Subject: Laser cutting robot arm for our cell builders

We supply motion equipment to builders of laser cutting cells. They need a floor-standing six-axis robot arm, complete with cutting head, to trim pressed car panels of 0.5 to 2 mm steel. We expect to take 300 a year. The control cabinet, laser and chiller are separate.

The arm must reach 1.44 m from its upright axis to the wrist centre and sweep at least 300° about that axis. The three main axes should each reach 100°/s and the wrist axes 250°/s. The tool flange is ISO 9409-1-40-4-M6 and must carry 5 kg, cutting head included. The nozzle should return to a point within 0.1 mm at cutting speed. It must keep its gap to sheet lying up to 8 mm high or low, correcting at 100 mm/s.

The foot with its sockets must fit on 750 x 500 mm of concrete, held by M16 anchors. Arm and head together may weigh 280 kg, the limit of our customers' lifting gear.

Supply is 400 V three-phase, 4 kW. The head takes a water-cooled QBH fibre plug (1070 nm), nitrogen at 20 bar and water at 4 bar. The fibre comes from the cell roof, 2.6 m up, and the other head lines from a box 0.8 m up. Both stand about 0.8 m to one side of the arm. The fibre must never bend tighter than 60 mm radius. Builders also want four spare 24 V, 0.5 A signals on the forearm.

The cells are fenced, dusty and full of spatter. Whatever the spatter dirties must be changed with the head on the arm and the optics left closed. If power fails, the arm must hold its pose, and someone at the foot must be able to release it with the drives off. A runaway main axis must be caught before it damages the arm.

---

**What loads the arm**

Cutting puts almost no force on the nozzle, so weight and acceleration set the sizes. I place the beam 306 mm from the wrist centre. With all 5 kg there, the bend axis holds 5 × 9.81 × 0.306 = 15 N m.

For the shoulder I estimate 42 kg for everything above the elbow, head included. With the 600 mm lower arm leaning 70°, that gives 42 × 9.81 × 0.564 = 232 N m, plus the lower arm's own weight.

Reach follows from the links. The shoulder stands 150 mm ahead of the waist axis. The wrist centre lies 720 mm along the forearm and 120 mm above the elbow, so 150 + 600 sin 70° + √(720² + 120²) = 1,444 mm.

**Keeping weight off the elbow**

An elbow motor on the elbow itself would be simpler. But the motor weighs 5.9 kg and its output wheel another 5 kg, all carried by the lower arm. I put it at the shoulder, opposite the shoulder motor, and drive the forearm through a 180 mm crank and a parallel bar.

The bar is worst placed at the −65° end of elbow travel, where peak torque pulls it with 950 / (0.18 × cos 71°) = 16.2 kN. The pin's 25 mm journal sees 16,200 × 22 / 1,534 = 232 MPa at its root, and tempered 42CrMo4 yields at about 650 MPa. The root is a sharp step, though, and the load reverses: it needs a fillet, and its fatigue strength has still to be worked out. Each eye has two double-row bearings.

Two tension springs draw the lower arm upright. With 7 mm wire, 54 mm outside diameter and 40 active coils wound with gaps, the rate is about 5.7 N/mm. At 70° each is stretched 145 mm and pulls 830 N on a lever of 157 mm, so the pair gives 260 N m. Without them, holding still would use more than half of the motor's continuous torque.

**One gear train for three axes**

The main axes share one spur train: 75/17 × 79/17 × 103/17 = 124 to 1. A 3.5 N m motor gives 435 N m before losses, and I rate the joint at 380 continuous and 950 peak. The rated 120°/s needs 2,480 of the motor's 3,000 rpm.

Bought cycloidal reducers would hold less play under load. The spur train repeats the same wheels three times and leaves the middle of the waist open for cables. Its price is backlash.

The second and output wheels are therefore split, with springs turning the halves against each other. In the output mesh that is 6 × 196 N × 88 mm = 103 N m without play. The motor slides to set the first mesh to 0.02 mm, which is 0.03 mm at full reach. Above the springs' torque, up to 1.9 mrad opens, or 3.3 mm at the nozzle at full reach. Cuts must therefore be run with gentle waist acceleration.

Four 10 mm dowels on a 58 mm circle carry each shoulder-side output: 950 / (4 × 0.029) = 8.2 kN each, or 104 MPa in shear.

**A light wrist with its motors behind the elbow**

Three wrist motors weigh 5 kg, as much as the whole payload, so they sit behind the elbow and partly balance the forearm. Belts of 4 to 1 drive the roll gears and two concentric shafts, an 8 mm bar inside a 15 mm tube.

The ratios are 32 for roll, 44 for bend and 88 for turn. Bend is rated at 30 N m against the 15 needed. The roll wheel is split too, and its springs hold 21 N m without play.

Bend and turn are coupled through the bevel gears. Both at 280°/s in the adding sense would ask 6,160 rpm of a 5,000 rpm motor, so the controller must slow such moves.

**Following the sheet**

Correcting height with the whole arm would work the main gears across their play. Instead the barrel rides on its own slide, 10 mm either way. A 0.08 N m motor on a 2 mm lead gives 2π × 0.08 / 0.002 = 250 N before friction. At 150 mm/s it turns at 4,500 rpm.

**Gas, spatter and optics**

Nitrogen runs down a pipe inside the barrel and enters below the protective window, so the lenses never see its pressure. The window sits in a drawer held by two M3 screws, and the gas presses it against its lip. Over its 24 mm opening a thickness of 4.1 mm would give 1.19 × 2 × (12 / 4.1)² = 20 MPa, against roughly 50 MPa at which fused silica breaks. Pressure windows are given a factor of 4, so it is 5.5 mm thick: 1.19 × 2 × (12 / 5.5)² = 11 MPa.

With the drawer out, its slot would lie open to the focusing lens. A second window, 2 mm thick, is therefore bonded onto a lip in the barrel above the drawer. It bears no pressure.

An eccentric shifts both lenses 1.5 mm either way, which moves the focus about 4 mm. Three screws centre the beam.

**Materials and processes at 300 a year**

This volume pays for sand patterns but hardly for large dies. Foot, frame and gear covers are grey iron, which is stiff and makes oil-tight cases. The frame combines the waist gear room, two cored legs and both shoulder cases.

Lower arm, elbow housing and bar are sand-cast A356. The lower arm's column is about 90 x 122 mm with 8 mm walls. Wrist fork and tilt body are investment cast, for closer shapes with 1 mm of stock. The forearm is a 120 x 4 mm steel tube welded between turned ends. Its spindle is ground and its end ring machined after welding, so that distortion does not reach the bearings.

Gears are 16MnCr5, hobbed and case-hardened. Bores and journals are ground, but tooth flanks are not, so their pitch error remains. Bevel pairs are bought lapped. Head parts are mostly milled or turned aluminium to save payload. Motors with brakes and resolvers, bearings, belts, slide drive and fibre receiver are also bought.

**Cables and hoses**

Two harnesses rise through a 57 mm passage at the waist. Their free runs, 700 and 665 mm long, loop below it and wind and unwind with the frame. One harness continues to the wrist motors and to a box on the forearm with four spare cores and a fifth as their return.

Head lines run outside, where they can be changed. The bundle has a 2.2 m loop to its box and the fibre a 3.8 m loop to the roof. A conduit leads the fibre off the head on a 100 mm radius.

**Assembly and service**

The waist gears are meshed on the bench, closed between floor and frame, and screwed to the foot. Lower arm and crank go between the gear cases, followed by the shoulder trains, covers and motors.

The upper arm is built aside and hung on two elbow shafts. The bores of its lugs stay open on the inside until both shafts are in, so that an anvil can back the bearings. Bar, springs, foot electrics and head follow. Cam screws tension the belts, and a hatch in the foot reaches the resolver board and its battery.

**Check against the brief**

- Reach: met, 1,444 mm.
- Sweep: 340° for the bare arm. With fibre and hoses fitted, to be tested.
- Speed: met for each axis alone, 120 and 280°/s. The crank turns by the sum of shoulder and elbow, so these two must share its speed when their motions add. Bend and turn together are limited as above.
- Payload: the flange has the ISO pattern, and the axes carry 5 kg. The head is an estimated 4.9 kg dry, which leaves almost nothing for water and hanging lines, so 5 kg isn't shown. To be weighed with both; whatever is over must come off the head before release.
- Return within 0.1 mm: missed. When the load on the turn axis reverses, the last bevel mesh's 0.02 mm of play alone becomes 0.02 / 22.5 × 230 = 0.2 mm at the nozzle. A waist acceleration beyond the springs' torque adds up to 3.3 mm. Bend and turn must end in play-free strain-wave gears, in a larger, heavier wrist with far less reduction ahead of them to keep 250°/s; that wrist has still to be worked out. The controller must keep the waist within its springs' 103 N m. Shoulder and elbow have the same springs but bear weight too, so whether their loads cross that torque during a cut has to be worked out. The return is then to be measured.
- Height following: travel and speed are met, 10 mm either way at 150 mm/s. The nozzle is insulated and senses the gap by its capacitance; how closely the slide follows is to be tested.
- Foot: size met, 652 x 450 mm over the sockets, with three M16 anchors. Their hold is not proven: the rear two stand 250 − 191 = 59 mm from the concrete's edge. Their pull at peak torque and in a stop must be worked out for that distance, and the lugs moved inward if it is too much.
- Mass: specified at 246 kg, my sum of the links. That is under 280 kg; to be weighed.
- Supply: motor ratings add up to 4.5 kW, so the cabinet's drives must be set to draw no more than 4 kW together. To be tested.
- Fibre plug, nitrogen and water: the receiver takes the QBH plug, and the lenses are coated for 1070 nm. Fittings and protective window are to be proof-tested at pressure.
- Fibre bend: missed. Wound to the end of the turn axis, it bends to an estimated 31 mm radius and twists up to 490°. The 3.8 m loop also has no margin when several axes stand at their ends. The controller must bar these poses, and any full turn of the head with the wrist bent 90° or more; the limits that keep 60 mm have to be measured, and cost some head angles.
- Spare signals: met. Four cores are wired, each for 24 V and 0.5 A. Alone they would fall one short where the signals need a return of their own, so cable and sockets have a fifth pole for 4 × 0.5 = 2 A.
- Spatter: met. Nozzle and protective window are changed with the head on the arm, and the fixed window keeps the lenses closed off while the drawer is out. A loaded spare drawer, not in the parts list yet, must be packed with the arm, so that the slot is soon shut again. Dust on the fixed window is wiped off through the slot.
- Dust: lip seals close the arm's joints except the waist, whose roller bearing lies open from below to the gap between foot and frame. A dust seal must be added there. Purge air feeds the slide's housing. The wrist motors' cover has open vents and is only a roof, so the motors are bought dust-tight, to IP65, and their plugs are sealed with silicone once they are mated. To be tested.
- Power failure: holding is met, with 5 N m × 124 = 620 N m of braking at each main axis and at least 1.5 N m × 32 = 48 N m at the wrist axes, against the head's 15 N m. A guarded button at the foot releases the brakes with the drives off, but only while the cabinet's 24 V stands. The arm's connection sheet therefore asks for a battery behind that supply, which gives the six brakes their 6 × 0.5 = 3 A after a mains failure. The arm must be slung first. One press frees all six brakes, so the sheet also asks that the cabinet short the motors' windings while the drives are off, to let an unslung arm sink slowly. Neither request is agreed yet, so release after a mains failure stays open.
- Runaway: missed as drawn. A pin in a polyurethane bush stops the waist, blocks stop the shoulder and rubber dampers the elbow. The waist and shoulder stops are sized for an estimated 120 to 130 J. A motor still pushing adds 950 × 0.012 / 0.113 = 101 J over the waist pin's 12 mm, so all three stops must be sized anew; this may cost some of the waist's 40° to spare, but none of the shoulder's 70°, which the reach needs. To be tested. The new stops, the wrist's strain-wave gears, the limits for the fibre, the waist's dust seal and the bar pins' fillets are not in the model below yet, and all five hold up its release.

design.py (build123d, millimetres) builds the pieces and their assembly, and ends with product, the parts list, where each made piece names the folder of its shop programs. Its other words: bodies: what moves as one, the first standing still; joins: how the copies of a body hold; joints: a tree, each at 0 in the pose drawn; stops: copies that meet at the end of a range; loops: pins that close a linkage; couples: gears, screws, belts and cables; springs: their two ends; order: each copy with the way it comes from, and how far; show: about six seconds of the product at work; stands: false if it is held, hung or bolted down; mounted: what a wall, door or bench holds; yearly: how many are made in a year; spec: the ratings, loads, sizes and flows of such a product; drives: what moves each axis; tools: tool points with their payload; harnesses: wires and cables with their ends, holds and runs, cut to length; tolerances: datums, sizes and fits that matter, by piece. Part 1 of 6:

FILE: design.py
"""Six-axis laser cutting robot: parallel-bar arm of 1.44 m reach, with a fibre-fed cutting head on a height slide."""
import functools
import math
from contextlib import contextmanager

from build123d import *


def polar(radius, angle, centre=(0, 0)):
    return centre[0] + radius * math.cos(math.radians(angle)), centre[1] + radius * math.sin(math.radians(angle))


def bolt_circle(d, count, start=0, centre=(0, 0)):
    return [polar(d / 2, start + 360 * k / count, centre) for k in range(count)]


def heading(a, b):
    return math.degrees(math.atan2(b[1] - a[1], b[0] - a[0]))


def included(a, b, opposite):
    """The angle between the sides a and b of a triangle."""
    return math.degrees(math.acos((a * a + b * b - opposite * opposite) / (2 * a * b)))


def oblong(x0, x1, y0, y1, r):
    """An outline is a list of circles (x, y, r) with a band drawn round them; this one is a rectangle with round corners."""
    return [(x0 + r, y0 + r, r), (x1 - r, y0 + r, r), (x1 - r, y1 - r, r), (x0 + r, y1 - r, r)]


def grown(outline, by):
    return [(x, y, r + by) for x, y, r in outline]


def swung(outline, angle):
    return [(*polar(math.hypot(x, y), heading((0, 0), (x, y)) + angle), r) for x, y, r in outline]


def facing(angle):
    """The upright plane that looks outward at an angle round z."""
    return Plane((0, 0, 0), x_dir=(*polar(1, angle + 90), 0), z_dir=(*polar(1, angle), 0))


def centres(stage):
    return stage[0] * (stage[1] + stage[2]) / 2


# ---- Links and pose ----
SHOULDER_OUT, SHOULDER_UP, LOWER_ARM, ELBOW_UP, UPPER_ARM, FLANGE_OUT = 150, 475, 600, 120, 720, 85
CRANK, LEVER_DROP = 180, 6  # short side of the parallelogram, and its angle below the tube
ELBOW_POSE, ROLL_POSE, BEND_POSE, TURN_POSE = 7, 55, -12, -129.4
HEAD_CLOCK = 75  # the head is turned from the flange's zero, so that its hoses wind alike both ways
STOCK, FINE_STOCK, GRIP_STOCK = 3, 1, 6  # machining stock on sand and investment castings, and where jaws hold them
SEAT, PRESS, SHRINK = 0.012, 0.03, 0.06  # interference of bearings, of hubs and of shrunk-on wheels on their shafts
SHIM, THIN_SHIM, PLATE = 0.5, 0.3, 5  # nominal shims, ground to the measured gap to set preloads and bevel meshes; steel plates
THINNING, LAPPED = 0.04, 0.007  # modules that a tooth gives to backlash: hobbed and hardened spur teeth, lapped bevel teeth
CIRCLIPS = {8: (7.6, 0.8, 0.9, 11), 42: (39.5, 1.75, 1.85, 49),  # DIN 471: groove, thickness, groove width, free edge
            32: (33.7, 1.2, 1.3, 27.5), 52: (55, 2, 2.15, 46),  # DIN 472
            100: (97, 2.5, 2.7, 107)}  # flat-wire snap ring SW
PITCH = {3: 0.5, 4: 0.7, 5: 0.8, 6: 1, 8: 1.25, 10: 1.5, 12: 1.75, 16: 2}
CLEAR = {3: 3.4, 4: 4.5, 5: 5.5, 6: 6.6, 8: 9, 10: 11, 16: 18}
TOP, SIDE, END = Plane.XY, Plane.XZ, Plane.YZ  # heights on SIDE count toward the near side, on END along the tube
NEAR, FAR = 1, -1
CENTRE = [(0, 0)]

# ---- Gear train of axes 1 to 3: three spur stages (module, pinion, wheel) in oil ----
FIRST_STAGE, SECOND_STAGE, OUTPUT_STAGE = (1, 17, 75), (1.25, 17, 79), (2, 17, 103)
MOTOR_RADIUS, MOTOR_ANGLE, FIRST_RADIUS, MOTOR_TURN = 155, 237, 175, 205
FIRST_ANGLE = MOTOR_ANGLE + included(MOTOR_RADIUS, FIRST_RADIUS, centres(FIRST_STAGE))
SECOND_ANGLE = FIRST_ANGLE + included(FIRST_RADIUS, centres(OUTPUT_STAGE), centres(SECOND_STAGE))
WAIST_TURN, WAIST_LIFT = -96, 72  # the waist train is the same one, turned and raised
MOTOR_AT, WAIST_MOTOR_AT = (polar(MOTOR_RADIUS, MOTOR_ANGLE + t) for t in (0, WAIST_TURN))
FIRST_AT, WAIST_FIRST_AT = (polar(FIRST_RADIUS, FIRST_ANGLE + t) for t in (0, WAIST_TURN))
SECOND_AT, WAIST_SECOND_AT = (polar(centres(OUTPUT_STAGE), SECOND_ANGLE + t) for t in (0, WAIST_TURN))
# levels along the train, from the arm's middle plane outward
HUB_FACE, CASE_BACK, CASE_SEAM, COVER_RIM, MOTOR_FACE, COVER_CROWN = 80, 86, 151, 168, 190, 208
SECOND_SEAT, FIRST_SEAT, OUTPUT_SEAT, OUTER_SEATS = 94, 96, 99, 159
SECOND_WHEEL, OUTPUT_WHEEL, FIRST_WHEEL = (108.5, 126.5), (128, 156), (144, 156)
# Second and output wheels are split. Springs turn the loose half against the keyed half, so that the two grip each tooth of the pinion and leave no play:
# 6 x 196 N x 88 = 103 N m in the output mesh, and 3 x 196 N x 34 x 103 / 17 = 121 N m at the joint in the second. The motor slides to set the first mesh.
OUTPUT_SPLIT, SECOND_SPLIT = (150, 100, 88, 6, 360 / OUTPUT_STAGE[2]), (121, 42, 34, 3, 720 / SECOND_STAGE[2])  # level, hub, radius and count of the springs, their wind-up of one or two teeth
MESH_SPRING_D, MESH_SPRING_WIRE, MESH_SPRING_FREE, MESH_SPRING_FITTED = 8, 1.6, 25.4, 20
HUB_PLAY = 0.04  # of a loose half on its hub
MOTOR_SLIDE = 0.3  # slid into mesh until 0.02 of play is left, which is 0.02 mrad at the joint
OUTPUT_D, OUTPUT_HUB_D, OUTPUT_END, HUB_THREAD = 80, 84, 184, 61.5
OUTPUT_SCREWS, OUTPUT_DOWELS = [p for start in (27.5, 62.5) for p in bolt_circle(58, 4, start)], bolt_circle(58, 4)  # the dowels alone bear the peak torque
# parallel keys DIN 6885: width, height, length, shaft diameter, middle along the shaft
OUTPUT_KEY, SECOND_KEY, FIRST_KEY = (12, 8, 28, OUTPUT_HUB_D, 143.5), (8, 7, 16, 28, 117.5), (4, 4, 10, 15, 150)
MOTOR_BOLTS, MOTOR_PILOT, MOTOR_BODY, MOTOR_LENGTH, MOTOR_BOX = 115, 80, 94, 172, 128
MOTOR_RING, MOTOR_RING_FLOOR = (28, 3), MOTOR_FACE - 5.3  # O-ring under the pilot
HOOD_OUTLINE, HOOD_TURN = [(0, 0, 50), (24, 26, 24), (24, -26, 24), (60, 18, 18), (60, -18, 18)], 45  # the connection box hangs over a corner of the flange
HOOD_BOLTS, MOTOR_POWER, MOTOR_SIGNAL = 60, (64, -15), (64, 15)  # its screws, and the sockets under it

# ---- Bearings (bore, outside, width) ----
BALL = {"688": (8, 16, 5), "6000": (10, 26, 8), "6001": (12, 28, 8), "6201": (12, 32, 10), "6002": (15, 32, 9), "6903": (17, 30, 7), "6804": (20, 32, 7), "3005": (25, 47, 16),
        "3205": (25, 52, 20.6), "61816": (80, 100, 10), "61820": (100, 125, 13)}
TAPER = {"30203": (17, 40, 13.25), "30205": (25, 52, 16.25), "32916": (80, 110, 20)}
ROLLERS = {"30203": (12, 11, 5.4, 14, 13.134, 11.054, -66.056, 74.325), "30205": (15, 13, 6.3, 16, 13.856, 11.921, -82.886, 93.196),
           "32916": (20, 16, 7.3, 32, 13.2, 12.26, -208.5, 223)}  # data sheet: ring widths, roller, count, raceway and roller angles, apex, apex to roller
WAIST_BORE, WAIST_OD, WAIST_WIDTH, WAIST_ROLLERS = 115, 240, 28, 178
WAIST_INNER_SCREWS, WAIST_OUTER_SCREWS = bolt_circle(139, 12, 15), bolt_circle(217, 12)
POST_SCREWS = WAIST_INNER_SCREWS[::3] + WAIST_INNER_SCREWS[1::3]  # four pairs, clear of the second wheel

# ---- Foot ----
FOOT_R, FOOT_RIM, FOOT_NECK_R, FOOT_NECK, FOOT_SEAT, FOOT_MOAT, FOOT_CEILING, FOOT_WALL = 222, 78, 152, 130, 132, 116, 104, 10
FOOT_FORWARD, FOOT_REAR, FOOT_BOX_Y, FOOT_BOX_TOP = 16, -317, 150, 108
FLOOR_BOLTS = [(268, 0, 28), (-125, -191, 42), (-125, 191, 42)]  # x, y, height of the lug
PLATE_OUTLINE, PLATE_SCREWS = oblong(-101, 101, 13, 97, 6), [(y, z) for y in (-93, 93) for z in (22, 88)]
HATCH_OUTLINE, HATCH_SCREWS = oblong(-308, -168, -102, 102, 10), [(x, y) for x in (-290, -184) for y in (-94, 94)]
TRAY_TOP, TRAY_SCREWS = 10, [(x, y) for x in (-250, -110) for y in (-106, 106)]
POWER_SOCKET, SIGNAL_SOCKET, USER_SOCKET, BRAKE_BUTTON = (-32, 55), (62, 58), (29, 41), (29, 69)
POWER_SCREWS = [(POWER_SOCKET[0] + y, POWER_SOCKET[1] + z) for y in (-41.5, 41.5) for z in (-16, 16)]
BOARD_AT, BOARD_SIZE, BOARD_LIFT = (-232, 30), (100, 100), 8
BOARD_HOLES = [(x, y) for x in (-44, 44) for y in (-44, 44)]
BOARD_PEGS = [(45.3, y) for y in (-33.9, -8.1, 5.1, 33.9)]
BATTERY_AT, BATTERY_EARS, EARTH_AT, EARTH_SEAT = (-226, -66), 38, (-283, -68), 26
# Waist stop: at 172 degrees a dog under the frame meets a pin, which rocks on its foot in a polyurethane bush and takes 120 J in 12 mm.
STOP_RADIUS, STOP_D, STOP_FOOT, STOP_TOP, STOP_BUSH = 113, 20, 64, 130, (56, 45)  # bush: outside, length
SKIRT_FACE, DOG_THICK, DOG_DOWELS, DOG_SCREWS = 131.5, 12, [polar(131.5, a) for a in (-11, 11)], [polar(132, a) for a in (-4, 4)]
WAIST_MARK, WAIST_NIPPLE, GAUGE_BOSS, GAUGE_SEAT = -52, 80, (168, -65), 97  # angles of sync marks and grease nipple; the seat of the calibration gauge

# ---- Frame ----
FLOOR_UNDER, FLOOR_TOP, FRAME_TOP, SKIRT_R, SKIRT_UNDER, JAW_Y = 160, 180, 246, 143, 134, 139
DRUM_R, DRUM_WALL, FLOOR_LIP, TOE_AT = 142, 23, 6, polar(154, 48)  # a round pedestal, with a lobe behind for the waist gears and a toe under each leg
FRAME_PLAN = [(0, 0, DRUM_R), (*WAIST_FIRST_AT, 65), (*WAIST_SECOND_AT, 77)]
FRAME_ROOM, TOES = grown(FRAME_PLAN, -DRUM_WALL), [(TOE_AT[0], s * TOE_AT[1]) for s in (1, -1)]
# sections of the far leg, by height: outer rear, outer front, inner front and inner rear corner
LEG_ROWS = [(FLOOR_TOP - GRIP_STOCK, [(-16, 122, 16), (*TOE_AT, 15), (110, 76, 10), (-24, 100, 10)]), (250, [(12, 126, 16), (130, 128, 14), (154, 97, 10), (8, 97, 10)]),
            (352, [(48, 124, 16), (156, 126, 14), (176, 97, 10), (44, 97, 10)])]
LEG_CORE = [(204, [(10, 108, 10), (98, 108, 12), (104, 92, 6), (10, 98, 6)]), (253, [(30, 118, 10), (126, 117, 12), (134, 107, 6), (28, 107, 6)])]
LEG_HORNS = [[(34, 244, 9), (56, 256, 10), (41, 298, 7)], [(116, 252, 10), (128, 244, 6), (139, 282, 6)]]  # the core rises on either side of the gear case
FLOOR_SCREWS = [*(polar(130, a) for a in (20, -20, 90, -90, -135)), *TOES, polar(52, 160, WAIST_FIRST_AT), (-96, 127), polar(66, 220, WAIST_SECOND_AT), polar(53, 215, WAIST_FIRST_AT)]
SKIRT_SCREWS, FLOOR_DOWELS = 5, [polar(131, 33), (-126, -55)]
WAIST_FILLER, WAIST_DRAIN = (52, -48), polar(30, 200, WAIST_FIRST_AT)
CASE_R = 133
CASE_OUTLINE = [(0, 0, CASE_R), (*FIRST_AT, 64), (-132, -132, 56)]
COVER_SCREWS = [*(polar(120, a) for a in (0, 45, 90, 135, 175)), polar(121, -42), (-152, -62), (-168, -155), polar(53, 238, FIRST_AT), polar(53, 310, FIRST_AT), (45, -134)]
COVER_DOWELS = [polar(121, 22), (-166, -112)]
OIL_PLUGS, CASE_DRAIN = [polar(96, 118), polar(96, -52)], polar(35, 274, FIRST_AT)  # filler and level
SPRING_UP, SPRING_Y, SPRING_D, SPRING_WIRE, SPRING_HOOK = 158, 120, 54, 7, 23
SPRING_FREE, SPRING_FITTED = 375, LOWER_ARM - SPRING_UP - 2 * SPRING_HOOK
EYE_SEAT, EYE_HOLE = CASE_SEAM - SPRING_Y - PLATE / 2, 10
# Shoulder stops: a lobe on the arm meets a polyurethane block, which is pinned before a lug of the frame and takes 130 J in 19 mm.
LOBE_FACES, BLOCK_RADII, BLOCK_LENGTH, BLOCK_THICK, BLOCK_PIN = ((57, 1), (3, -1)), (66, 106), 45, 20, (86, 34)  # angle and sense of each face
BLOCK_FACES = [(angle + s * 71.5, s) for angle, s in LOBE_FACES]
ARM_STOPS = [polar(s * BLOCK_PIN[1], angle + 90, polar(BLOCK_PIN[0], angle)) for angle, s in BLOCK_FACES]
BLOCK_PIN_D, BLOCK_PIN_END = 10, 100  # the pins' holes open into the oil room, and a cup plug closes each behind its pin
SHOULDER_MARK, CRANK_MARK = 166, 120  # angles of the sync marks

# ---- Lower arm, crank and bar ----
ARM_Y, ROOT_R, ARM_WALL, EAR_R, EAR_IN, EAR_FACE, EAR_OUT = 62, 95, 8, 56, 58, 80, 84
ARM_ROWS = [(-10, -20, 76, 61, 15), (110, -19, 73, 61, 15), (270, -18, 69, 61, 15), (420, -14, 66, 62, 15), (490, -15, 64, 70, 15), (550, -20, 58, 79, 15), (600, -26, 46, 81, 15)]  # height, rear, front, half width, corner
ROOT_BLEND = [(-10, -20, 90, 61, 15), (30, -20, 87, 61, 15), (70, -19.5, 79, 61, 15), (130, -19, 73, 61, 15), (200, -18.5, 70.5, 61, 15)]
# Elbow stops: one degree past either end of the range the crank's lug meets the edge of a damper, which is bonded and screwed to the arm's root.
DAMPER_X, DAMPER_AT, DAMPER_SIZE = 90.5, (-23, -8), (54, 60, 15)
REAR_DAMPER_Y, REAR_DAMPER_WIDTH, REAR_DAMPER_TILT = -49, 24, 24
REAR_PAD = Plane(Rot(0, REAR_DAMPER_TILT, 0) * END.location)
ELBOW_SCREWS = bolt_circle(60, 4, 45)
LUG_IN, LUG_OUT, LUG_BORE, ELBOW_SEAT = 30, 55, 45, 34
BAR_FACE, BAR_Y, PIN_FACE, PIN_END, PIN_SHANK, CRANK_IN, CRANK_OUT = 22, 27, 30, 66, 30, 64, 84  # sized for 16 kN in the bar, at peak torque and the end of the range
LEVER_AT = polar(CRANK, 180 + LEVER_DROP, (0, -ELBOW_UP))

# ---- Upper arm: x from above the elbow axis, along the tube ----
TUBE_D, TUBE_WALL, TUBE_FROM, TUBE_TO, WRIST_ROOT = 120, 4, 166, 541, 555
HOUSING_REAR, HOUSING_NOSE, BULKHEAD_REAR, MOTOR_SEAT, MOTOR_REAR, COVER_REAR = -70, 156, -82, -128, -222, -272
ROLL_STAGE, ROLL_WHEEL, REAR_BEARING, FRONT_BEARING = (1, 17, 136), (-58, -44), -42, 128
ROLL_SPLIT = (-52.5, 88, 56, 2, 720 / ROLL_STAGE[2])  # split like the main wheels: 2 x 190 N x 56 = 21 N m without play, where the head asks 16
BELT_PITCH, BELT_TEETH, SMALL_PULLEY, LARGE_PULLEY, BELT_CENTRES = 3, 85, 18, 72, 53.68  # 255-3MGT
FRONT_BELTS, REAR_BELT, PULLEY_RIM = -93, -110, 2
BELT_WIDTHS = {FRONT_BELTS: 15, REAR_BELT: 9}  # roll and bend, 2.2 N m at the motor at most; turn, 0.3 N m
ROLL_PINION_AT = polar(centres(ROLL_STAGE), -67.5)
ROLL_PINION_PLAY = 0.3  # end play of its two bearings between housing and bulkhead
KEEPER_SCREWS, PULLEY_SPACER = bolt_circle(45, 2), 2.5  # two washers keep the bend shaft's rear bearing in its seat, and a spacer the turn shaft's
ROLL_MOTOR_AT, BEND_MOTOR_AT, TURN_MOTOR_AT = polar(BELT_CENTRES, 171, ROLL_PINION_AT), polar(BELT_CENTRES, 12), polar(BELT_CENTRES, 168)
WRIST_MOTORS = [(ROLL_MOTOR_AT, 90), (BEND_MOTOR_AT, 180), (TURN_MOTOR_AT, 270)]  # place, and the way its sockets face
WRIST_MOTOR_BOLTS, WRIST_MOTOR_PILOT, WRIST_MOTOR_TAIL = 82, 40, 56
BELT_CAMS = [(y - math.copysign(40, y), z + 10) for (y, z), _ in WRIST_MOTORS]  # each pushes its motor's flange outward
BELT_WINDOWS = [(270, (4, -98), 114), (0, (11, -98), 92), (90, (36, -106), 84)]  # way, place and outer face: a hook leads each belt through them, and a gauge presses it
ROLL_NIPPLE, USER_PORT, BRACKET_TIE = (-56, -16), (-100, -62), (-170, -75)
GEARBOX_OUTLINE = [(48, 42, 45), (-48, 42, 45), (48, -8, 45), (-48, -8, 45), (*ROLL_PINION_AT, 46), (*ROLL_MOTOR_AT, 49)]
GEARBOX_LAND = [*grown(GEARBOX_OUTLINE[:4], -0.5), (*ROLL_PINION_AT, 35), (-62, -59, 11)]
GEARBOX_SCREWS, BULKHEAD_SCREW = [(64, 66), (-64, 66), (79, -30), (-76, -38)], (-18, -102)
GEARBOX_DOWELS = [(34, 77), (-64, -62)]
END_OUTLINE = [(-30, 22, 55), (60, 26, 31), (44, -6, 50), (-42, -16, 53), (-24, -58, 48)]
ROOF_EDGE, ROOF_WALL, VENT_ANGLES, VENT_FROM, VENT_TO = 47, 4.5, (42, 66), -204, -144  # the cover's roof reaches forward over the motors
END_SCREWS = [(0, 37), (46, -48), (-22, -95)]
DUCT_IN, DUCT_OUT, DUCT_FRONT, BOX_FRONT = 74, 125, 146, 181
DUCT_SCREWS = [(-14, 20), (-14, -20), (112, 0)]
BOX_OUTLINE = oblong(-150, -76, -92, 44, 6)
BOX_SCREWS, LID_SCREWS = [(-100, 22), (-100, -22)], [(y, z) for y in (-143, -83) for z in (-85, -24, 37)]
BRACKET_SCREWS = [(-150, -136), (-128, -133)]
PULLEY_KEYS = {d: (w, w, length, d, 0) for d, w, length in ((8, 2, 10), (10, 3, 16), (15, 3, 16))}
ROLL_KEY = (5, 5, 12, 78, -50)

# ---- Wrist: x from the wrist centre, y along the bend axis; gearing ----
LAY_STAGE, CHEEK_STAGE, FLANGE_STAGE = (0.8, 20, 55), (1.5, 15, 60), (1.5, 15, 30)
LAY_Y = centres(LAY_STAGE)
GEARCASE_REAR, FORK_REAR, SLOT_Y, CHEEK_FLOOR, CHEEK_FACE, CHEEK_R, CHEEK_BORE = WRIST_ROOT - UPPER_ARM, -100, 32, 36.5, 54, 59, 94
ROOT_SCREWS, FORK_SCREWS, CHEEK_SCREWS = bolt_circle(101, 4, 45), [(y, z) for y in (-15, 15) for z in (-48, 48)], bolt_circle(106, 6, 30)
# The fork swings on one dowel, within its screws' clearance, until the bend's lay wheel meshes with 0.02 of play; the screws then hold four times the peak torque.
FORK_DOWELS, RETAINER_SCREWS, TRUNNION_SCREWS = [(0, 36)], [(0, 16), (0, -16)], bolt_circle(26, 4, 45)
TRUNNION_DOWELS = bolt_circle(26, 4)[1:]  # reamed through the wheel's soft hub, trunnion and tilt body together; they alone bear the peak torque
BEND_BEARINGS, GEARCASE_FLOOR = (-166, -145), -134  # the bend shaft's pinion overhangs two bearings, one on either side of its collar
LAY_BEARING, COLLAR_WIDTH, CASE_NIPPLE, CHEEK_NIPPLES, TILT_PLUG = -58, 2.5, (0, -125), [(-12, -40), (-12, 40)], (27, 0)
TILT_Y, TILT_D, TILT_NOSE, FLANGE_BEARING = 31, 60, 72, 38
LAY_WHEEL_KEY, CROSS_WHEEL_KEY, FLANGE_KEY = (3, 3, 16, 10, -114), (5, 5, 10, 17, 46), (4, 4, 16, 14, 26)
FLANGE_D, FLANGE_PILOT, FLANGE_SCREWS, FLANGE_PIN = 50, 25, bolt_circle(40, 4, 45), (0, 20)  # ISO 9409-1-40-4-M6

# ---- Cutting head: x from the tool flange, z up ----
ADAPTER_D, ADAPTER_L, BOX_REAR, RAIL_X, SADDLE_X, SADDLE_FOOT, BEAM_X = 112, 48, 58, 141, 157, 175, 221
SLIDE_Y, SLIDE_Z, SLIDE_TRAVEL, SCREW_X, SCREW_LEAD, FINGER_Z, CARRIAGE_Z = 40, 54, 10, 112, 2, 28, -19
# The head's adapter slips over a flange that stays on the robot, and six screws round its ring hold it.
ADAPTER_BORE, ADAPTER_RING, ADAPTER_SEAM, ADAPTER_FLOOR, ADAPTER_BOLTS, ADAPTER_TURN, FLANGE_FLOOR = 94, 104, 17, 44, 78, -35, 7
RING_ANGLES, RING_LEVEL, RING_FLAT = range(15, 360, 60), 22.5, 50.5
HEAD_PLATE_SCREWS = [(y, z) for y in (-24, 24) for z in (-48, 48)]
SLIDE_COVER_SCREWS = [(x, z) for x in (80, 126) for z in (-48.5, 48.5)]
RAIL_SCREWS, CARRIAGE_SCREWS = [(0, CARRIAGE_Z + z) for z in (-20, 20)], [(y, CARRIAGE_Z + z) for y in (-12.5, 12.5) for z in (-10, 10)]
FINGER_SCREWS, SADDLE_SCREWS = [(-8, FINGER_Z), (8, FINGER_Z)], [(y, z) for y in (-9, 9) for z in (-66, -86)]
NUT_SCREWS, SLIDE_MOTOR_SCREWS = [polar(10.5, a) for a in (30, 150, 210, 330)], [(-18, -18), (-18, 18), (18, 18), (18, -14)]
BARREL_D, BARREL_TOP, RING_TOP, RING_UNDER, BARREL_UNDER, COLLAR_UNDER, CONE_UNDER, NOZZLE_SEAT, NOZZLE_TIP = 100, 95, 28, -45, -98, -128, -158, -216, -230
BARREL_SPIGOT, BARREL_SCREWS, COLLAR_SCREWS, SOCKET_SCREWS = 72, bolt_circle(85, 3, 0), [polar(29, a) for a in (10, 170, 230, 310)], bolt_circle(37, 3, 60)
OPTICS_D, OPTICS_TOP, OPTICS_UNDER, COLLIMATOR_Z, FOCUS_Z, LENS_D = 36, 80, -93, 60.5, -73.5, 28  # the focus lies 1 under the nozzle
# An eccentric slides the optics tube 1.5 either way, which moves the focus by 4; a screw from the near side locks it. Three screws centre the beam in the nozzle.
FOCUS_THROW, FOCUS_ANGLE, FOCUS_LEVEL, FOCUS_CLIP, LOCK_ANGLE, LOCK_LEVEL, CENTRING_ANGLES, CENTRING_LEVEL = 1.5, 120, -14, 33.4, 240, -6, (80, 200, 320), 90.5
DRAWER_HALF, DRAWER_FLOOR, DRAWER_FRONT, DRAWER_SCREWS = 17, -110.9, 24, [(x, -104) for x in (-21.5, 21.5)]  # the window slides out on the far side
GAS_AT, WATER_PORTS, SENSOR_AT = (0, -29), [(33, -14), (33, 14)], (-24, -27)
SOCKET_TOP, PLUG_TOP, WINDOW_Z, GAS_Z, INSULATOR, NOZZLE_BORE = 178, 250, -107.8, -118, 3, 1.5
BAYONET_Z, CONTACT_Z, GLAND = -12, -138, 1.15  # GLAND: what is left of an O-ring of 1.5 cord
CONDUIT_D, CONDUIT_TURN, CONDUIT_RISE, CONDUIT_BENDS, CONDUIT_CUFF, FIBRE_D = 32, 206, 86, [(100, 115), (300, 25)], 44, 14
WATER_CHANNEL, AIR_PORT, AIR_SEAT, PURGE_WINDOW = (WATER_PORTS[0][0], BARREL_TOP - 11), (0, 37.5), ADAPTER_D / 2 - 1, 52


# ---- Features: each works on the part that is being built, and is noted for the piece's programs ----
FEATURES, NOTED = {}, []


def piece(build):
    @functools.cache
    @functools.wraps(build)
    def once(*sizes):
        NOTED.clear()
        part = build(*sizes)
        FEATURES[id(part)] = list(NOTED)
        return part
    return once


def note(kind, **sizes):
    NOTED.append(dict(sizes, kind=kind))


def band(outline):
    """The arcs (x, y, r, from, to) of the band round an outline's circles, anticlockwise."""
    def leaves(a, b):
        gap = math.dist(a[:2], b[:2])
        return heading(a, b) - math.degrees(math.acos((a[2] - b[2]) / gap)) if gap > abs(a[2] - b[2]) + 1e-9 else None
    start = 0.123
    here, angle, arcs = max(outline, key=lambda c: c[0] * math.cos(math.radians(start)) + c[1] * math.sin(math.radians(start)) + c[2]), start, []
    while ways := [(round((a - angle) % 360, 9), -math.dist(here[:2], c[:2]), c) for c in outline if (a := leaves(here, c)) is not None]:
        turn, _, following = min(ways)
        if angle + turn > start + 360:
            return [(*here, angle - 360, arcs[0][4]), *arcs[1:]]
        arcs.append((*here, angle, angle + turn))
        here, angle = following, angle + turn
    return [(*here, 0, 360)]


def rim(outline, z=0):
    arcs, edges = band(outline), []
    if len(arcs) == 1:
        return Wire.make_circle(arcs[0][2], Plane((*arcs[0][:2], z)))
    for (x, y, r, a, b), (u, v, s, c, _) in zip(arcs, arcs[1:] + arcs[:1]):
        if r:
            edges.append(Edge.make_three_point_arc(*((*polar(r, t, (x, y)), z) for t in (a, (a + b) / 2, b))))
        edges.append(Edge.make_line((*polar(r, b, (x, y)), z), (*polar(s, c, (u, v)), z)))
    return Wire(edges)


def prism(plane, outline, z0, z1, draft=0, edge=0, heel=0):
    """An outline extruded from z0 to z1, narrowing by the draft; edge and heel are the radii at z1 and z0."""
    if draft:
        solid = Solid.make_loft([rim(outline, z0), rim(grown(outline, -abs(z1 - z0) * math.tan(math.radians(draft))), z1)], ruled=True)
    else:
        solid = Solid.extrude(Face(rim(outline, z0)), (0, 0, z1 - z0))
    for radius, z in ((edge, z1), (heel, z0)):
        if radius:
            solid = solid.fillet(radius, solid.edges().filter_by_position(Axis.Z, z - 0.01, z + 0.01))
    return solid.transform_shape(plane.reverse_transform)


def spun(plane, profile, at=(0, 0), way=1):
    """A half section of (r, z) or (r, z, corner radius), revolved about the plane's normal."""
    section = Face(Wire.make_polygon([(p[0], 0, way * p[1]) for p in profile]))
    for r, z, radius in (p for p in profile if len(p) > 2):
        section = section.fillet_2d(radius, [section.vertices().sort_by_distance((r, 0, way * z))[0]])
    return Solid.revolve(section, 360, Axis.Z).translate((*at, 0)).transform_shape(plane.reverse_transform)


def lofted(plane, rows, ruled=False):
    return Solid.make_loft([rim(outline, z) for z, outline in rows], ruled).transform_shape(plane.reverse_transform)


def remove(*shapes):
    add(list(shapes), mode=Mode.SUBTRACT)


def as_cast(part, *cores):
    """The casting as poured, with its stock; the cores leave their rooms in it."""
    whole = part.part
    for core in cores:
        remove(core)
    note("casting", whole=whole, cores=cores, blank=part.part)


def blank(plane, outline, z0, z1):
    add(prism(plane, outline, z0, z1))
    note("blank", plane=plane, outline=outline, top=z1, bottom=z0)


def faced(plane, outline, top, bottom):
    remove(prism(plane, outline, bottom, top))
    note("face", plane=plane, outline=outline, top=top, bottom=bottom)


def pocket(plane, outline, top, bottom):
    remove(prism(plane, outline, bottom, top))
    note("pocket", plane=plane, outline=outline, top=top, bottom=bottom)


def spigot(plane, d, cleared, top, bottom):
    remove(spun(plane, [(d / 2, bottom), (cleared / 2, bottom), (cleared / 2, top), (d / 2 - 0.5, top), (d / 2, top + math.copysign(0.5, bottom - top))]))
    note("spigot", plane=plane, d=d, cleared=cleared, top=top, bottom=bottom)


def bored(plane, points, top, *steps, fits=(), lead=0):
    """A stepped, flat-bottomed bore of (diameter, bottom); the diameters in fits are H7, and lead is the chamfer at its mouth."""
    way, profile, z = math.copysign(1, top - steps[0][1]), [(0, top)], top
    for d, bottom in steps:
        profile += [(d / 2 + lead, z), (d / 2, z - way * lead)] if lead and z == top else [(d / 2, z)]
        profile.append((d / 2, z := bottom))
    remove(*(spun(plane, [*profile, (0, z)], p) for p in points))
    note("bore", plane=plane, points=points, top=top, bottom=z, steps=steps, fits=fits, lead=lead)


def hole(plane, points, top, steps, through):
    way, profile, z = math.copysign(1, top - steps[0][1]), [(0, top)], top
    for d, bottom in steps:
        profile += [(d / 2, z), (d / 2, z := bottom)]
    remove(*(spun(plane, [*profile, (0, z if through else z - way * 0.3 * d)], p) for p in points))
    return z


def drilled(plane, points, d, top, bottom, through=True):
    note("drill", plane=plane, points=points, d=d, top=top, bottom=hole(plane, points, top, [(d, bottom)], through), through=through)


def reamed(plane, points, d, top, bottom, through=False):
    steps = [(d, bottom)] if through else [(d, bottom), (d - 0.2, bottom + math.copysign(1, bottom - top))]
    note("ream", plane=plane, points=points, d=d, top=top, bottom=bottom, drilled=hole(plane, points, top, steps, through), through=through)


def tapped(plane, points, d, top, bottom, through=False, pitch=None):
    pitch = pitch or PITCH[d]
    steps = [(d, bottom)] if through else [(d, bottom), (d - pitch, bottom + math.copysign(2 * pitch, bottom - top))]
    note("tap", plane=plane, points=points, d=d, pitch=pitch, top=top, bottom=bottom, drilled=hole(plane, points, top, steps, through), through=through)


def counterbored(plane, points, screw, top, seat, bottom):
    bored(plane, points, top, ({3: 6.5, 4: 8, 5: 10, 6: 11, 8: 15}[screw], seat))
    drilled(plane, points, CLEAR[screw], seat, bottom)
    NOTED[-1]["mouth"] = top


def bore_groove(plane, bore, top):
    """A circlip's groove, whose loaded wall is at top."""
    d, _, width, _ = CIRCLIPS[bore]
    remove(prism(plane, [(0, 0, d / 2)], top - width, top))
    note("groove", plane=plane, d=d, bore=bore, top=top, bottom=top - width)


def grease_way(plane, points, top, bottom):
    tapped(plane, points, 6, top, top + math.copysign(6, bottom - top))
    drilled(plane, points, 3, top, bottom)


def sync_rib(plane, angle, r0, r1, z0, z1):
    """A cast sync mark; at the zero of its axis it stands in line with the mark on the next link."""
    add(prism(plane, [(*polar(r, angle), 2.5) for r in (r0, r1)], z0, z1, 1.5))


def sync_groove(plane, start, end, top, bottom):
    pocket(plane, [(*start, 1.1), (*end, 1.1)], top, bottom)


def contour(start, steps, inner, edge):
    """Points (r, z) along steps of (diameter, end) or (diameter, end diameter, end), with every sharp outer corner chamfered."""
    points, z = [], start
    for step in steps:
        points += [p for p in ((step[0] / 2, z), (step[-2] / 2, step[-1])) if p not in points[-1:]]
        z = step[-1]
    side, out = -1 if inner else 1, []
    ends = [(points[0][0] - side * 9, start), *points, (points[-1][0] - side * 9, z)]
    for a, (r, z), b in zip(ends, points, ends[2:]):
        if inner and (r < 3.7 or z not in (start, ends[-1][1])):
            out.append((r, z))
        elif r and a[1] == z and b[0] == r and side * (r - a[0]) > edge + 0.2:
            out += [(r - side * edge, z), (r, z + edge)]
        elif r and b[1] == z and a[0] == r and side * (r - b[0]) > edge + 0.2:
            out += [(r, z - edge), (r - side * edge, z)]
        else:
            out.append((r, z))
    return out


def turned(start, outside, inside=None, ground=(), edge=0.5, radii=()):
    """A turned body along z; the diameters in ground are ground to size; radii are (r, z, radius) at corners of the outside."""
    inside = inside or [(0, outside[-1][-1])]
    skin = [next((c for c in radii if c[:2] == p), p) for p in contour(start, outside, False, edge)]
    add(spun(TOP, skin + contour(start, inside, True, edge)[::-1]))
    note("turn", start=start, outside=outside, inside=inside, ground=ground, edge=edge, radii=radii)


def thread(d, pitch, z0, z1, male):
    note("thread", d=d, pitch=pitch, z0=z0, z1=z1, male=male)


def key_floor(key):
    return key[3] / 2 - 0.6 * key[1]


def keyseat(key, shift=0):
    w, _, length, d, z = key
    pocket(END, [(0, z + shift + s * (length - w) / 2, w / 2) for s in (-1, 1)], d / 2 + 0.2, key_floor(key))


def keyway(key, z0, z1):
    reach = key_floor(key) + key[1] + 0.2
    remove(prism(TOP, oblong(0, reach, -key[0] / 2, key[0] / 2, 0), z0, z1))
    note("keyway", w=key[0], reach=reach, z0=z0, z1=z1)


def flank(module, count, addendum=1, dedendum=1.25, thinning=THINNING):
    """Radius and half the tooth's angle along a 20 degree involute flank, root first."""
    pitch, press = module * count / 2, math.radians(20)
    base, root, tip = pitch * math.cos(press), pitch - dedendum * module, pitch + addendum * module
    def half(r):
        roll = math.acos(min(base / r, 1))
        return math.degrees((math.pi / 2 - thinning) / count + math.tan(press) - press - math.tan(roll) + roll)
    low = max(base, root)
    return [(r, half(r)) for r in [root] * (root < base) + [low + (tip - low) * f for f in (0, 0.42, 1)]]


def toothed(side, count, z):
    edges = []
    for k in range(count):
        up, down, onward = ([(*polar(r, 360 * n / count + s * a), z) for r, a in side] for n, s in ((k, -1), (k, 1), (k + 1, -1)))
        for points in (up, down):
            edges += [Edge.make_line(*points[:2])] * (len(side) > 3) + [Edge.make_three_point_arc(*points[-3:])]
        edges += [Edge.make_line(up[-1], down[-1]), Edge.make_line(down[0], onward[0])]
    return Wire(edges)


def tip_d(stage, which):
    return stage[0] * (stage[which] + 2)


def hobbed(stage, which, z0, z1):
    """Cuts the teeth of a stage's pinion (1) or wheel (2); one tooth lies on +x."""
    module, count = stage[0], stage[which]
    side = flank(module, count, 1.1)
    gaps = Face(rim([(0, 0, side[-1][0] + 1)], z0), [toothed(side, count, z0)])
    remove(Solid.extrude(gaps, (0, 0, z1 - z0)))
    note("teeth", module=module, count=count, z0=z0, z1=z1)


# ---- Tie mounts and clips: bundle diameter, the bundle's place and its heading ----
TRAY_TIES = [(16, (-98, -62), 340), (16, (-98, 62), 20)]
FRAME_TIES = [(16, (-82, -22), 20), (10, (-62, -88), 330), (14, (-194, 55), 85)]
POST_FACE, POST_TIE = -8, (16, (44, 304), 78)  # on a post beside the waist's bore
ROOT_TIE, ELBOW_TIE, TAIL_TIE, END_TIE = (16, (10, 0), 225), (16, (-52, 14), 330), (16, (42, -99), 22), (-71, -43)
HOSE_CLIPS, BOX_SIDE = [(20, (-164, -112), 218), (20, (153, -82), 155)], 148.5


def clip_screw(clip):
    return polar(clip[0] / 2 + 8, clip[2] - 90, clip[1])


# ---- Foot and waist ----
@piece
def make_foot():
    def box(wall, low):
        rear, top = FOOT_REAR - STOCK + wall, FOOT_BOX_TOP + 2 - wall
        return lofted(TOP, [(z, oblong(rear + z / 55, -60, -y + wall, y - wall, 24 - wall)) for z, y in ((low, FOOT_BOX_Y), (58 - wall / 3, FOOT_BOX_Y - 2), (top, 114 + wall / 2))], True)
    with BuildPart() as foot:
        add(spun(TOP, [(70, -STOCK), (FOOT_R, -STOCK), (FOOT_R - 3, FOOT_RIM, 12), (FOOT_NECK_R - 18, FOOT_MOAT - 1), (70, FOOT_MOAT - 1)], (FOOT_FORWARD, 0)))
        add(spun(TOP, [(38, 80), (FOOT_NECK_R + 38, 80), (FOOT_NECK_R + 2, 112, 10), (FOOT_NECK_R, FOOT_NECK, 3), (SKIRT_R + 1, FOOT_NECK, 2), (SKIRT_R, FOOT_MOAT, 2),
                       (83, FOOT_MOAT, 4), (82, FOOT_SEAT + STOCK), (61, FOOT_SEAT + STOCK), (60.5, FOOT_SEAT + 4 + STOCK), (40, FOOT_SEAT + 4 + STOCK)]))
        add(box(0, -STOCK))
        add([prism(TOP, [(x, y, 33), (*polar(FOOT_R - 8, math.copysign(93, y), (FOOT_FORWARD, 0)), 7), (x / 2, y / 2, 7)], -STOCK, high + 1, 2, 4) for x, y, high in FLOOR_BOLTS[1:]])
        add(prism(TOP, [(*GAUGE_BOSS, 10)], FOOT_RIM, GAUGE_SEAT + 2, 5))
        sync_rib(TOP, WAIST_MARK, SKIRT_R + 5, FOOT_NECK_R + 4, 100, FOOT_NECK + 1)
        remove(spun(TOP, [(0, -STOCK - 1), (FOOT_R - FOOT_WALL, -STOCK - 1), (FOOT_R - 3 - FOOT_WALL, FOOT_RIM - 7, 6), (FOOT_NECK_R - 20, FOOT_CEILING, 10), (0, FOOT_CEILING)], (FOOT_FORWARD, 0)))
        remove(box(FOOT_WALL + 2, -STOCK - 1))
        for x, y, high in FLOOR_BOLTS:
            add(prism(TOP, [(x, y, 34), (*polar(40, heading((x, y), (0, 0)), (x, y)), 38)], -STOCK, high + 2, 3, 5))
        add([prism(TOP, [(*p, 13)], FOOT_CEILING, TRAY_TOP - STOCK, 2) for p in TRAY_SCREWS])
        add(prism(TOP, [(-STOP_RADIUS, 0, 37)], FOOT_CEILING + 2, STOP_FOOT - 8, 1.5, 6))
        remove(prism(TOP, [(-STOP_RADIUS, 0, STOP_BUSH[0] / 2 - STOCK)], FOOT_MOAT + 1, FOOT_MOAT - STOP_BUSH[1] + STOCK, 2, 4))
        add(prism(TOP, [(FOOT_REAR + 12, EARTH_AT[1], 10), (*EARTH_AT, 10)], EARTH_SEAT - 12, EARTH_SEAT + 1.5))
        as_cast(foot)
        faced(TOP, [(FOOT_FORWARD, 0, FOOT_R + 2), *oblong(FOOT_REAR - 5, 0, -FOOT_BOX_Y - 2, FOOT_BOX_Y + 2, 20), *((x, y, 38) for x, y, _ in FLOOR_BOLTS)], -STOCK, 0)
        faced(TOP, [(0, 0, 62)], FOOT_SEAT + 4 + STOCK, FOOT_SEAT + 4)
        spigot(TOP, WAIST_BORE, 170, FOOT_SEAT + 4, FOOT_SEAT)
        drilled(TOP, WAIST_INNER_SCREWS, CLEAR[8], FOOT_SEAT, FOOT_CEILING - 7)
        bored(TOP, WAIST_INNER_SCREWS, FOOT_CEILING - 7, (22, FOOT_CEILING + 1))
        bored(TOP, [(-STOP_RADIUS, 0)], FOOT_MOAT + 2, (STOP_BUSH[0], FOOT_MOAT - STOP_BUSH[1]), (STOP_D + 2, STOP_FOOT), lead=1)
        bored(TOP, [GAUGE_BOSS], GAUGE_SEAT + 12, (20, GAUGE_SEAT))
        tapped(TOP, [GAUGE_BOSS], 6, GAUGE_SEAT, GAUGE_SEAT - 9)
        for x, y, high in FLOOR_BOLTS:
            bored(TOP, [(x, y)], FOOT_RIM + 4, (34, high))
            drilled(TOP, [(x, y)], CLEAR[16], high, 0)
        faced(TOP, oblong(-322, -166, -118, 118, 12), FOOT_BOX_TOP + 2, FOOT_BOX_TOP)
        pocket(TOP, oblong(-296, -178, -86, 86, 14), FOOT_BOX_TOP, FOOT_BOX_TOP - 11)
        bored(TOP, [EARTH_AT], EARTH_SEAT + 1.5, (20, EARTH_SEAT))
        tapped(TOP, [EARTH_AT], 5, EARTH_SEAT - 12, EARTH_SEAT + 1.5, True)
        tapped(TOP, HATCH_SCREWS, 5, FOOT_BOX_TOP, FOOT_BOX_TOP - 10, True)
        faced(END, oblong(-152, 152, -2, 112, 2), FOOT_REAR - STOCK, FOOT_REAR)
        pocket(END, oblong(-83, 83, 28, 82, 11), FOOT_REAR, FOOT_REAR + 12)
        tapped(END, PLATE_SCREWS, 5, FOOT_REAR, FOOT_REAR + 11, True)
        for p in TRAY_SCREWS:
            faced(TOP, [(*p, 11)], TRAY_TOP - STOCK, TRAY_TOP)
        tapped(TOP, TRAY_SCREWS, 5, TRAY_TOP, TRAY_TOP + 12)
    return foot.part


@piece
def make_connector_plate():
    y, z = POWER_SOCKET
    with BuildPart() as plate:
        blank(TOP, PLATE_OUTLINE, 0, PLATE)
        pocket(TOP, oblong(y - 33, y + 33, z - 17, z + 17, 3), PLATE, 0)
        drilled(TOP, [SIGNAL_SOCKET], 20.5, PLATE, 0)
        drilled(TOP, PLATE_SCREWS, CLEAR[5], PLATE, 0)
        tapped(TOP, POWER_SCREWS, 4, PLATE, 0, True)
        tapped(TOP, [USER_SOCKET, BRAKE_BUTTON], 16, PLATE, 0, True, 1)
        tapped(TOP, bolt_circle(32, 4, 45, SIGNAL_SOCKET), 3, PLATE, 0, True)
    return plate.part


@piece
def make_service_cover():
    with BuildPart() as cover:
        blank(TOP, HATCH_OUTLINE, 0, 3)
        drilled(TOP, HATCH_SCREWS, CLEAR[5], 3, 0)
    return cover.part


@piece
def make_board_tray():  # it carries the board, and the loops of the waist harnesses glide on it
    with BuildPart() as tray:
        blank(TOP, [*oblong(-290, -84, -115, 115, 10), (FOOT_FORWARD + 48, 0, 116)], 0, PLATE)
        drilled(TOP, TRAY_SCREWS, CLEAR[5], PLATE, 0)
        tapped(TOP, [(BOARD_AT[0] + x, BOARD_AT[1] + y) for x, y in BOARD_HOLES], 3, PLATE, 0, True)
        tapped(TOP, [(BATTERY_AT[0] + s * BATTERY_EARS, BATTERY_AT[1]) for s in (-1, 1)], 4, PLATE, 0, True)
        tapped(TOP, [at for _, at, _ in TRAY_TIES], 5, PLATE, 0, True)
    return tray.part


def layshaft_seats(plane, first, second, level, mouth, outer):
    """Blind bearing seats of the two intermediate shafts, relieved under the inner rings; level maps a train's level to the plane."""
    seats = ((first, BALL["6201"], FIRST_SEAT), (second, TAPER["30203"], SECOND_SEAT))
    for at, (_, d, width), inner in seats:
        floor = OUTER_SEATS + width + SHIM if outer else inner
        seat = d + 0.02 * (outer and at == first)  # the first shaft's outer bearing floats, so the cover slides over it
        bored(plane, [at], level(mouth), (seat, level(floor)), (d - 6, level(floor + (1 if outer else -1))), fits=[seat], lead=0.5)

@piece
def make_waist_floor():
    plan = [(0, 0, DRUM_R + FLOOR_LIP), *grown(FRAME_PLAN[1:], 2), *((*p, 18) for p in TOES)]
    with BuildPart() as floor:
        add(prism(TOP, plan, FLOOR_TOP + STOCK, FLOOR_UNDER, 2, 4))
        add(spun(TOP, [(0, FLOOR_UNDER + 1), (SKIRT_R, FLOOR_UNDER + 1), (SKIRT_R - 0.6, SKIRT_UNDER + 0.5, 2), (JAW_Y, SKIRT_UNDER + 0.5), (JAW_Y - 0.2, SKIRT_UNDER - GRIP_STOCK),
                       (WAIST_OD / 2 - 2, SKIRT_UNDER - GRIP_STOCK), (WAIST_OD / 2 - STOCK, FLOOR_UNDER - STOCK), (0, FLOOR_UNDER - STOCK)]))
        remove(prism(TOP, [(0, 0, 92.5)], FLOOR_UNDER - 5, FLOOR_TOP + 5, 2))
        sync_rib(TOP, WAIST_MARK, SKIRT_R - 3, SKIRT_R + 4, FLOOR_UNDER + 1, SKIRT_UNDER + 1)
        as_cast(floor)
        faced(TOP, grown(plan, 2), FLOOR_TOP + STOCK, FLOOR_TOP)
        layshaft_seats(TOP, WAIST_FIRST_AT, WAIST_SECOND_AT, lambda z: z + WAIST_LIFT, FLOOR_TOP - WAIST_LIFT, False)
        reamed(TOP, FLOOR_DOWELS, 8, FLOOR_TOP, FLOOR_TOP - 10)
        faced(TOP, [(0, 0, SKIRT_R)], SKIRT_UNDER - GRIP_STOCK, SKIRT_FACE)
        bored(TOP, CENTRE, SKIRT_FACE, (WAIST_OD + 0.08, FLOOR_UNDER), (190, FLOOR_TOP + 0.5), fits=[190], lead=0.5)
        tapped(TOP, WAIST_OUTER_SCREWS, 8, FLOOR_UNDER, FLOOR_UNDER + 12.5)
        bored(TOP, [WAIST_DRAIN], FLOOR_UNDER, (20, FLOOR_UNDER + 3))
        tapped(TOP, [WAIST_DRAIN], 12, FLOOR_UNDER, FLOOR_TOP, True, 1.5)
        for points, under in ((FLOOR_SCREWS[:SKIRT_SCREWS], SKIRT_FACE), (FLOOR_SCREWS[SKIRT_SCREWS::2], FLOOR_UNDER), (FLOOR_SCREWS[SKIRT_SCREWS + 1::2], FLOOR_UNDER)):
            counterbored(TOP, points, 8, under, FLOOR_UNDER + 9, FLOOR_TOP)
        reamed(TOP, DOG_DOWELS, 8, SKIRT_FACE, SKIRT_FACE + 19)
        tapped(TOP, DOG_SCREWS, 6, SKIRT_FACE, SKIRT_FACE + 13)
        grease_way(facing(WAIST_NIPPLE), [(0, FOOT_SEAT + WAIST_WIDTH / 2)], SKIRT_R, WAIST_OD / 2 - 0.5)
    return floor.part


@piece
def make_waist_post():
    seat = FLOOR_UNDER - WAIST_LIFT
    with BuildPart() as post:
        turned(seat - 4, [(WAIST_BORE, seat), (160, seat + 18), (92, OUTPUT_WHEEL[0]), (OUTPUT_HUB_D + SHRINK, OUTER_SEATS), (OUTPUT_D, 174)], [(72, 64, seat), (64, 170), (64, 72, 174)], ground=[160, OUTPUT_HUB_D + SHRINK, OUTPUT_D])
        counterbored(TOP, POST_SCREWS, 8, seat + 18, seat + 9, seat)
        keyseat(OUTPUT_KEY)
    return post.part


@piece
def make_harness_liner():  # keeps the harnesses off the edges of foot, post and frame
    with BuildPart() as liner:
        turned(FOOT_CEILING - 4, [(63.6, 212), (63.6, 64.1, 215), (64.1, FRAME_TOP - 4), (64.1, 72, FRAME_TOP), (74, FRAME_TOP + 4)], [(62, 58, FOOT_CEILING + 2), (58, 175), (57, FRAME_TOP - 5), (57, 68, FRAME_TOP + 4)], edge=0.3)
    return liner.part


@piece
def make_stop_pin():
    with BuildPart() as pin:
        turned(STOP_FOOT, [(STOP_D, STOP_TOP)], edge=1.5)
    return pin.part


@piece
def make_stop_dog():  # a tooth between two bays, into which the stop pin runs
    under, bay = SKIRT_FACE - DOG_THICK, STOP_D / 2 + 0.8
    with BuildPart() as dog:
        blank(TOP, [(x, s * y, r) for x, y, r in ((107, 5, 3), (135, 12, 5), (129, 27, 7)) for s in (-1, 1)], under, SKIRT_FACE)
        for s in (-1, 1):
            pocket(TOP, [(*polar(r, s * angle), bay) for r, angle in ((STOP_RADIUS, 8.6), (STOP_RADIUS + 2, 24), (STOP_RADIUS - 14, 10))], under, SKIRT_FACE + 0.5)
        reamed(TOP, DOG_DOWELS, 8, under, SKIRT_FACE, True)
        counterbored(TOP, DOG_SCREWS, 6, under, under + 6.5, SKIRT_FACE)
    return dog.part


def motor_pad(at, turn):
    return [(*p, 13) for p in bolt_circle(MOTOR_BOLTS, 4, turn + 45, at)]


def motor_seat(plane, at, turn, level):
    faced(plane, grown(motor_pad(at, turn), 4), level(MOTOR_FACE + STOCK), level(MOTOR_FACE))
    bored(plane, [at], level(MOTOR_FACE), (MOTOR_PILOT + 2 * MOTOR_SLIDE, level(MOTOR_FACE - 3.5)), (MOTOR_RING[0] + 2 * MOTOR_RING[1], level(MOTOR_RING_FLOOR)), (24, level(OUTER_SEATS - 1)), lead=0.5)
    tapped(plane, bolt_circle(MOTOR_BOLTS, 4, turn + 45, at), 8, level(MOTOR_FACE), level(MOTOR_FACE - 16))
